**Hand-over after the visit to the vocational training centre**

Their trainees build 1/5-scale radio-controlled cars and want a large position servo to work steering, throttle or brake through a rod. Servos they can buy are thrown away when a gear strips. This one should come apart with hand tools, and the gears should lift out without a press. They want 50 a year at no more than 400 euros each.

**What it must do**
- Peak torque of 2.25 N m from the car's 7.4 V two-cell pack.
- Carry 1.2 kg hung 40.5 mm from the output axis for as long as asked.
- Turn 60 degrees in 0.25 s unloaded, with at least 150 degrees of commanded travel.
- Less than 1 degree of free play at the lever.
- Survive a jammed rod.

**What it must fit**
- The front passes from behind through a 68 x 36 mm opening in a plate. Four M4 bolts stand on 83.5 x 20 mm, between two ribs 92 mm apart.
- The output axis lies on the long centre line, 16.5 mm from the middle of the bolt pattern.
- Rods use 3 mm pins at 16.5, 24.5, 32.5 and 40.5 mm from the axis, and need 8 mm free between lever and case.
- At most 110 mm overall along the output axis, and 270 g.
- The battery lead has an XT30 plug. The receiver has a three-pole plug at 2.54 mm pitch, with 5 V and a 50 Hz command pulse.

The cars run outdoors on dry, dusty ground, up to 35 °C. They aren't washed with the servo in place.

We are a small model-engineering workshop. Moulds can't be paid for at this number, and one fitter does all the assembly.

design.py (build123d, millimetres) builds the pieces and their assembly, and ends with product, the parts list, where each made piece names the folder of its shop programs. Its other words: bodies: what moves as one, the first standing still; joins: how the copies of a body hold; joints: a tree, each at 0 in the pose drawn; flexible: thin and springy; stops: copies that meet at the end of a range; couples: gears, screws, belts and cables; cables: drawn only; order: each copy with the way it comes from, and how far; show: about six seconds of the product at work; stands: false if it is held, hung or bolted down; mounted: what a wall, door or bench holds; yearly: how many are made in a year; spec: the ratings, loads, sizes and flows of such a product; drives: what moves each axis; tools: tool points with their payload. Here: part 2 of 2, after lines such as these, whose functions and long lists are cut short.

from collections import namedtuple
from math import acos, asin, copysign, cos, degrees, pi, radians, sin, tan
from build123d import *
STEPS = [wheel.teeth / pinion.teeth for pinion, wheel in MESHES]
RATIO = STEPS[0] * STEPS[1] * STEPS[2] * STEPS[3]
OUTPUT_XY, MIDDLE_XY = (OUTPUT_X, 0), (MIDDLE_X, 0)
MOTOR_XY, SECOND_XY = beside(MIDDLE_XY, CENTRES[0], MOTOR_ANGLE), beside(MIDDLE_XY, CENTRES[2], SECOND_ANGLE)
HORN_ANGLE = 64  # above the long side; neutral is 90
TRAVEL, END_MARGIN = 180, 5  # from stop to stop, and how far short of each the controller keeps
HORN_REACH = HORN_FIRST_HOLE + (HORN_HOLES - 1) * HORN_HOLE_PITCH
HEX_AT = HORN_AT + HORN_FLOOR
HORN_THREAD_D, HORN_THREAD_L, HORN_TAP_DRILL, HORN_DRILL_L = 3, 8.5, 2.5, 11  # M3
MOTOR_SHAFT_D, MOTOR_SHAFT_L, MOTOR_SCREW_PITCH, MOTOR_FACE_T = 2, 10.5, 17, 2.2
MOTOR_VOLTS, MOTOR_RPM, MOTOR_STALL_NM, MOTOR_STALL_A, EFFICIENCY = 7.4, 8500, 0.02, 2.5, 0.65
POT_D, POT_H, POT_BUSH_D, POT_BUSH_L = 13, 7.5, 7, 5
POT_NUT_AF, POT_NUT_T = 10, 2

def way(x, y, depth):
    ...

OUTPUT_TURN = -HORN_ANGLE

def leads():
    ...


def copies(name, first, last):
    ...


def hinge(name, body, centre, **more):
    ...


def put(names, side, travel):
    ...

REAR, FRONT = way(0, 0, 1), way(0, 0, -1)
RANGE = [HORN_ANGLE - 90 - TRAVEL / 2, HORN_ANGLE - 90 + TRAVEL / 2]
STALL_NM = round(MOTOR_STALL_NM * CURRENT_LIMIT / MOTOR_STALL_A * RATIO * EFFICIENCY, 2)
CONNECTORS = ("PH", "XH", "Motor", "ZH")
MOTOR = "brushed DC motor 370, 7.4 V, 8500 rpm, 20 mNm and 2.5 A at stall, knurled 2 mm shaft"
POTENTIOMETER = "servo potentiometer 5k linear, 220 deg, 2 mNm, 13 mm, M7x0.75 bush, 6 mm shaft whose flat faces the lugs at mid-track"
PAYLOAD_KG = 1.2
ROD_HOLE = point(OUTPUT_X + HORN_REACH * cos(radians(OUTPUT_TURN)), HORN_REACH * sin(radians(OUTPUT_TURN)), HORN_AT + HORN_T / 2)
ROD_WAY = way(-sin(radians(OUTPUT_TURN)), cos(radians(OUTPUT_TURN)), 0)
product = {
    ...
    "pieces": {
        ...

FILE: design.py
        "Output gear": {"folder": "output_gear", "material": "aluminium 7075-T6", "finish": "black anodised",
                        "threads": [{"male": False, "d": HORN_THREAD_D, "pitch": 0.5, "from": [0, 0, HEX_AT], "to": [0, 0, HEX_AT + HORN_THREAD_L]}]},
        # The steel pinions are case-hardened; the steel wheels are cut from bar that is sold hardened and tempered, at 30 HRC
        "Final pinion": {"folder": "final_pinion", "material": "case-hardening steel 16MnCr5", "finish": "steel"},
        "Third wheel": {"folder": "third_wheel", "material": "alloy steel 42CrMo4", "finish": "steel"},
        "Third pinion": {"folder": "third_pinion", "material": "case-hardening steel 16MnCr5", "finish": "steel"},
        "Second wheel": {"folder": "second_wheel", "material": "alloy steel 42CrMo4", "finish": "steel"},
        "Fine pinion": {"folder": "fine_pinion", "material": "phosphor bronze", "finish": "bronze"},
        "First wheel": {"folder": "first_wheel", "material": "acetal (POM)", "finish": "white plastic"},
        "Motor pinion": {"folder": "motor_pinion", "material": "brass C360", "finish": "brass"},
        "Control board": {"folder": "control_board", "material": "FR4", "finish": "green plastic"},
        # All M3 screws are bought with a nylon locking patch
        "Case screw": {"bought": "ISO4762 M3x30", "finish": "stainless steel"},
        "Horn screw": {"bought": "ISO4762 M3x10", "finish": "stainless steel"},
        "Horn washer": {"bought": "ISO7089 M3", "finish": "stainless steel"},
        "Motor screw": {"bought": "ISO4762 M3x6"},  # enters 2, as deep as the motor is tapped
        "Motor washer": {"bought": "ISO7089 M3"},
        "Rear screw": {"bought": "ISO10642 M3x8", "finish": "stainless steel"},
        "Holder screw": {"bought": "TAPPING 2.2x9.5"},
        "Board screw": {"bought": "TAPPING 2.2x9.5"},
        "Insert": {"bought": "INSERT M3x6"},
        "Thrust washer": {"bought": "NYLON M3"},
        "Pinion bush": {"bought": "sintered bronze bush 3 x 5 x 12, oil-filled", "material": "sintered bronze", "finish": "bronze", "grams": 1},
        "Gear spacer": {"bought": "nylon spacer 3.2 x 5 x 4", "material": "PA6", "finish": "white plastic", "grams": 0.05},
        "Middle pin": {"bought": "dowel pin ISO 8734 3 x 30, hardened and ground", "material": "bearing steel 100Cr6", "finish": "steel", "grams": 1.7},
        "Second pin": {"bought": "dowel pin ISO 8734 3 x 24, hardened and ground", "material": "bearing steel 100Cr6", "finish": "steel", "grams": 1.3},
        "Cross pin": {"bought": "dowel pin ISO 8734 3 x 18, hardened and ground", "material": "bearing steel 100Cr6", "finish": "steel", "grams": 1},
        "Stop pin": {"bought": "grooved pin ISO 8740 4 x 20", "material": "free-cutting steel 11SMnPb30", "finish": "steel", "grams": 1.9},
        "Dowel": {"bought": "ISO2338 2.5x8"},
        "Front bearing outer": {"bought": "BEARING 6803", "finish": "blackened steel"},
        "Front bearing inner": {"bought": "BEARING 6803", "finish": "blackened steel"},
        "Rear bearing outer": {"bought": "BEARING 6800"},
        "Rear bearing inner": {"bought": "BEARING 6800"},
        "Motor": {"bought": MOTOR, "material": "steel", "finish": "zinc steel", "grams": 33,
                  "threads": [{"male": False, "d": 3, "pitch": 0.5, "from": [0, s * MOTOR_SCREW_PITCH / 2, 0], "to": [0, s * MOTOR_SCREW_PITCH / 2, MOTOR_FACE_T]} for s in (-1, 1)]},
        "Motor rotor": {"bought": MOTOR, "material": "steel", "finish": "copper", "grams": 17},
        "Motor thermistor": {"bought": "NTC thermistor 10k, B 3950, epoxy bead on leads", "material": "epoxy", "finish": "black plastic", "grams": 0.1},
        "Potentiometer": {"bought": POTENTIOMETER, "material": "zinc", "finish": "dark green plastic", "grams": 3,
                          "threads": [{"male": True, "d": POT_BUSH_D, "pitch": 0.75, "from": [0, 0, 0], "to": [0, 0, -POT_BUSH_L]}]},
        "Potentiometer shaft": {"bought": POTENTIOMETER, "material": "aluminium", "finish": "aluminium", "grams": 1.5},
        "Potentiometer nut": {"bought": "panel nut M7x0.75, 10 across flats", "material": "steel", "finish": "zinc steel", "grams": 0.7,
                              "threads": [{"male": False, "d": POT_BUSH_D, "pitch": 0.75, "from": [0, 0, 0], "to": [0, 0, POT_NUT_T]}]},
        "PH socket": {"bought": "JST B3B-PH-K header, 3 poles, 2 A", "material": "PA6", "finish": "white plastic", "grams": 0.2},
        "PH plug": {"bought": "JST PHR-3 plug with crimp contacts, 2 A", "material": "PA6", "finish": "white plastic", "grams": 0.2},
        "XH socket": {"bought": "JST B2B-XH-A header, 2 poles, 3 A", "material": "PA6", "finish": "white plastic", "grams": 0.3},
        "XH plug": {"bought": "JST XHP-2 plug with crimp contacts, 3 A", "material": "PA6", "finish": "white plastic", "grams": 0.3},
        "Motor socket": {"bought": "JST B4B-XH-A header, 4 poles, 3 A", "material": "PA6", "finish": "white plastic", "grams": 0.5},
        "Motor plug": {"bought": "JST XHP-4 plug with crimp contacts, 3 A", "material": "PA6", "finish": "white plastic", "grams": 0.5},
        "ZH socket": {"bought": "JST B3B-ZR header, 3 poles, 1 A", "material": "PA6", "finish": "white plastic", "grams": 0.1},
        "ZH plug": {"bought": "JST ZHR-3 plug with crimp contacts, 1 A", "material": "PA6", "finish": "white plastic", "grams": 0.1},
        "Lead sleeve": {"bought": "rubber cable sleeve 3.2 x 12", "material": "rubber", "finish": "black rubber", "grams": 0.1},
        "Power lead tie": {"bought": "cable tie 2.5 mm", "material": "PA6", "finish": "black plastic", "grams": 0.1},
        "Signal lead tie": {"bought": "cable tie 2.5 mm, trimmed", "material": "PA6", "finish": "black plastic", "grams": 0.1},
        "Servo plug": {"bought": "JR servo plug, 3 poles at 2.54", "material": "PA6", "finish": "black plastic", "grams": 0.5},
        "Power plug": {"bought": "XT30 plug, 15 A", "material": "PA6", "finish": "yellow plastic", "grams": 1},
    },
    "bodies": {
        "case": ["Gear cover-1", "Body-1", "Rear cover-1", "Front bearing outer-1"],
        "output": ["Output gear-1", "Cross pin-1", "Horn-1", "Horn washer-1", "Horn screw-1", "Front bearing inner-1", "Rear bearing inner-1", "Sensor coupler-1", "Potentiometer shaft-1"],
        "gear 3": ["Final pinion-1", "Pinion bush-1", "Third wheel-1"],
        "gear 2": ["Third pinion-1", "Second wheel-1"],
        "gear 1": ["Fine pinion-1", "First wheel-1"],
        "rotor": ["Motor rotor-1", "Motor pinion-1"],
    },
    "joins": [
        *[[name, "Body-1", "press"] for name in copies("Insert", 1, 8)],  # knurled, and melted in with a hot tip
        *[[name, "Body-1", "press"] for name in copies("Dowel", 1, 2) + copies("Stop pin", 1, 2) + ["Rear bearing outer-1"]],
        *[[name, "Gear cover-1", "press"] for name in ("Middle pin-1", "Second pin-1")],
        *[[name, "Output gear-1", "press"] for name in ("Cross pin-1", "Front bearing inner-1", "Horn-1")],
        ["Final pinion-1", "Third wheel-1", "press"],
        ["Pinion bush-1", "Final pinion-1", "press"],
        ["Third pinion-1", "Second wheel-1", "press"],
        ["Fine pinion-1", "First wheel-1", "press"],
        ["Motor rotor-1", "Motor pinion-1", "press"],
        *[["Sensor coupler-1", name, "clamp"] for name in ("Output gear-1", "Potentiometer shaft-1")],
        ["Motor thermistor-1", "Motor-1", "glue"],
        *[[f"{kind} socket-1", "Control board-1", "solder"] for kind in CONNECTORS],
        *[[f"{kind} plug-1", f"{kind} socket-1", "press"] for kind in CONNECTORS],  # friction latches that pull off by hand
        ["Power lead tie-1", "Lead sleeve-1", "tie"],
    ],
    "joints": [
        hinge("output", "output", OUTPUT_XY, range=RANGE),
        hinge("gear 3", "gear 3", MIDDLE_XY),
        hinge("gear 2", "gear 2", SECOND_XY),
        hinge("gear 1", "gear 1", MIDDLE_XY),
        hinge("rotor", "rotor", MOTOR_XY),
    ],
    "stops": [
        {"joint": "output", "at": RANGE[0], "between": ["Cross pin-1", "Stop pin-2"]},
        {"joint": "output", "at": RANGE[1], "between": ["Cross pin-1", "Stop pin-1"]},
    ],
    "couples": [
        {"follows": "gear 3", "drive": "output", "ratio": -STEPS[3], "between": ["Final pinion-1", "Output gear-1"]},
        {"follows": "gear 2", "drive": "gear 3", "ratio": -STEPS[2], "between": ["Third pinion-1", "Third wheel-1"]},
        {"follows": "gear 1", "drive": "gear 2", "ratio": -STEPS[1], "between": ["Fine pinion-1", "Second wheel-1"]},
        {"follows": "rotor", "drive": "gear 1", "ratio": -STEPS[0], "between": ["Motor pinion-1", "First wheel-1"]},
    ],
    "drives": [{"joint": "output", "by": ["Motor-1", "Motor rotor-1"], "rated": round(STALL_NM / 4, 2), "peak": STALL_NM, "speed": round(MOTOR_RPM * 6 / RATIO), "brake": False}],
    "tools": [{"on": "Horn-1", "at": ROD_HOLE, "payload_kg": PAYLOAD_KG}],
    # Motor rail: 7.4 V, 2.3 A at stall, from a two-cell pack by the XT30 plug and the red and black pair (AWG 22) to J2, through the 3 A fuse to the bridge.
    # Receiver rail: 5 V, 10 mA, by the ribbon (brown ground, red plus) to J1; its orange core brings the 50 Hz command pulse to the ATtiny424.
    # A pull-down holds the command low while the ribbon is unplugged.
    # Logic rail: 3.3 V, 10 mA, from the board's regulator, which both rails feed through diodes.
    # Motor: from a bridge of four MOSFETs (4 A and more, separate gates, 5 us of dead time) by J3 and two wires of AWG 22. The controller reads
    # the bridge's shunt in every pulse and limits the current to 2.3 A, also when the motor is reversed at speed.
    # Each high side is switched on through a gate resistor, so that its low side stays off meanwhile.
    # Motor thermistor: by the other two poles of J3 to the controller's converter. The controller folds the current back from 60 C on the can,
    # and stops driving at 65 C, under what the PETG deck bears.
    # Potentiometer: 3.3 V, wiper and ground by J4 and three wires; the filtered wiper goes to the controller's converter.
    # An open wiper is pulled to 0 V, outside the travel's 0.3 to 3 V, and the controller stops driving.
    # A servo has no brake and no stop button. When the pulses cease, or after 2 s of stall, the controller lets the motor coast;
    # the fuse is for shorts, and passes the stall current.
    "cables": leads(),
    "order": [
        {"group": "output shaft", "steps": [{"put": ["Output gear-1"]}, put("Cross pin-1", way(sin(radians(OUTPUT_TURN)), -cos(radians(OUTPUT_TURN)), 0), 12),
                                            put(["Front bearing outer-1", "Front bearing inner-1"], FRONT, 20)]},
        # The bush goes in last, on a mandrel that sizes its bore
        {"group": "gear 3", "steps": [{"put": ["Third wheel-1"]}, put("Final pinion-1", FRONT, 8), put("Pinion bush-1", REAR, 14)]},
        {"group": "gear 2", "steps": [{"put": ["Second wheel-1"]}, put("Third pinion-1", FRONT, 6)]},
        {"group": "gear 1", "steps": [{"put": ["First wheel-1"]}, put("Fine pinion-1", FRONT, 6)]},
        {"group": "motor", "steps": [{"put": ["Motor-1", "Motor rotor-1"]}, put("Motor pinion-1", FRONT, 6), put("Motor thermistor-1", way(0, -1, 0), 5)]},
        {"group": "sensor", "steps": [{"put": ["Sensor holder-1"]}, put(["Potentiometer-1", "Potentiometer shaft-1"], REAR, 20), put("Potentiometer nut-1", FRONT, 16),
                                      put("Sensor coupler-1", FRONT, 12)]},
        {"group": "board", "steps": [{"put": ["Control board-1"]}, put([f"{kind} socket-1" for kind in CONNECTORS], REAR, 8)]},
        {"group": "relief", "steps": [{"put": ["Lead sleeve-1"]}, put("Power lead tie-1", way(1, 0, 0), 8)]},
        {"group": "housing", "steps": [
            {"put": ["Body-1"]},
            put(copies("Insert", 1, 4), FRONT, 10),
            put(copies("Insert", 5, 8), REAR, 10),
            put(copies("Dowel", 1, 2) + copies("Stop pin", 1, 2), FRONT, 20),
            put(["Rear bearing outer-1", "Rear bearing inner-1"], FRONT, 12),
            put("@motor", REAR, 60),
            put(copies("Motor washer", 1, 2), FRONT, 6),
            put(copies("Motor screw", 1, 2), FRONT, 12)]},
        {"put": ["Gear cover-1"]},
        put(["Middle pin-1", "Second pin-1"], REAR, 30),
        put("@output shaft", REAR, 45),
        # Pins, bores, thrust faces and all teeth are greased as they go in: 1.5 g of synthetic grease with PTFE, NLGI 2, which PETG and acetal bear.
        # The gears only slide onto their pins, and lift off by hand once the case is open
        put(copies("Thrust washer", 1, 2), REAR, 30),
        put("@gear 3", REAR, 30),
        put("@gear 2", REAR, 22),
        put("Gear spacer-1", REAR, 12),
        put("@gear 1", REAR, 18),
        put("Thrust washer-3", REAR, 10),
        put("@housing", REAR, 15),
        put(copies("Case screw", 1, 4), FRONT, 35),
        put("@sensor", REAR, 55),
        put(copies("Holder screw", 1, 2), REAR, 50),  # tightened after the output has been turned from stop to stop, which centres the sensor
        put("@board", REAR, 25),
        put(copies("Board screw", 1, 4), REAR, 28),
        put([f"{kind} plug-1" for kind in CONNECTORS], REAR, 20),
        put("@relief", REAR, 12),
        put("Signal lead tie-1", REAR, 12),
        put(["Servo plug-1", "Power plug-1"], [0, 0, 1], 10),
        put("Rear cover-1", REAR, 10),
        put(copies("Rear screw", 1, 4), REAR, 12),
        put("Horn-1", FRONT, 14),
        put("Horn washer-1", FRONT, 5),
        put("Horn screw-1", FRONT, 14),
    ],
    "show": [
        {"move": {"output": HORN_ANGLE - 90}, "seconds": 0.7},
        {"move": {"output": RANGE[0] + END_MARGIN}, "seconds": 1.2},
        {"move": {"output": RANGE[1] - END_MARGIN}, "seconds": 1.8},
        {"move": {"output": HORN_ANGLE - 135}, "seconds": 1.3},
        {"move": {"output": 0}, "seconds": 1},
    ],
    "stands": False,  # it is bolted into a model by its flange
    "mounted": ["Gear cover-1"],
    "spec": {
        "grams": 250,
        "volts": MOTOR_VOLTS,
        "loads": [{"joint": "output", "newton_metres": STALL_NM},
                  {"on": "Horn-1", "newtons": round(1000 * STALL_NM / HORN_REACH), "way": ROD_WAY, "at": ROD_HOLE}],
    },
}
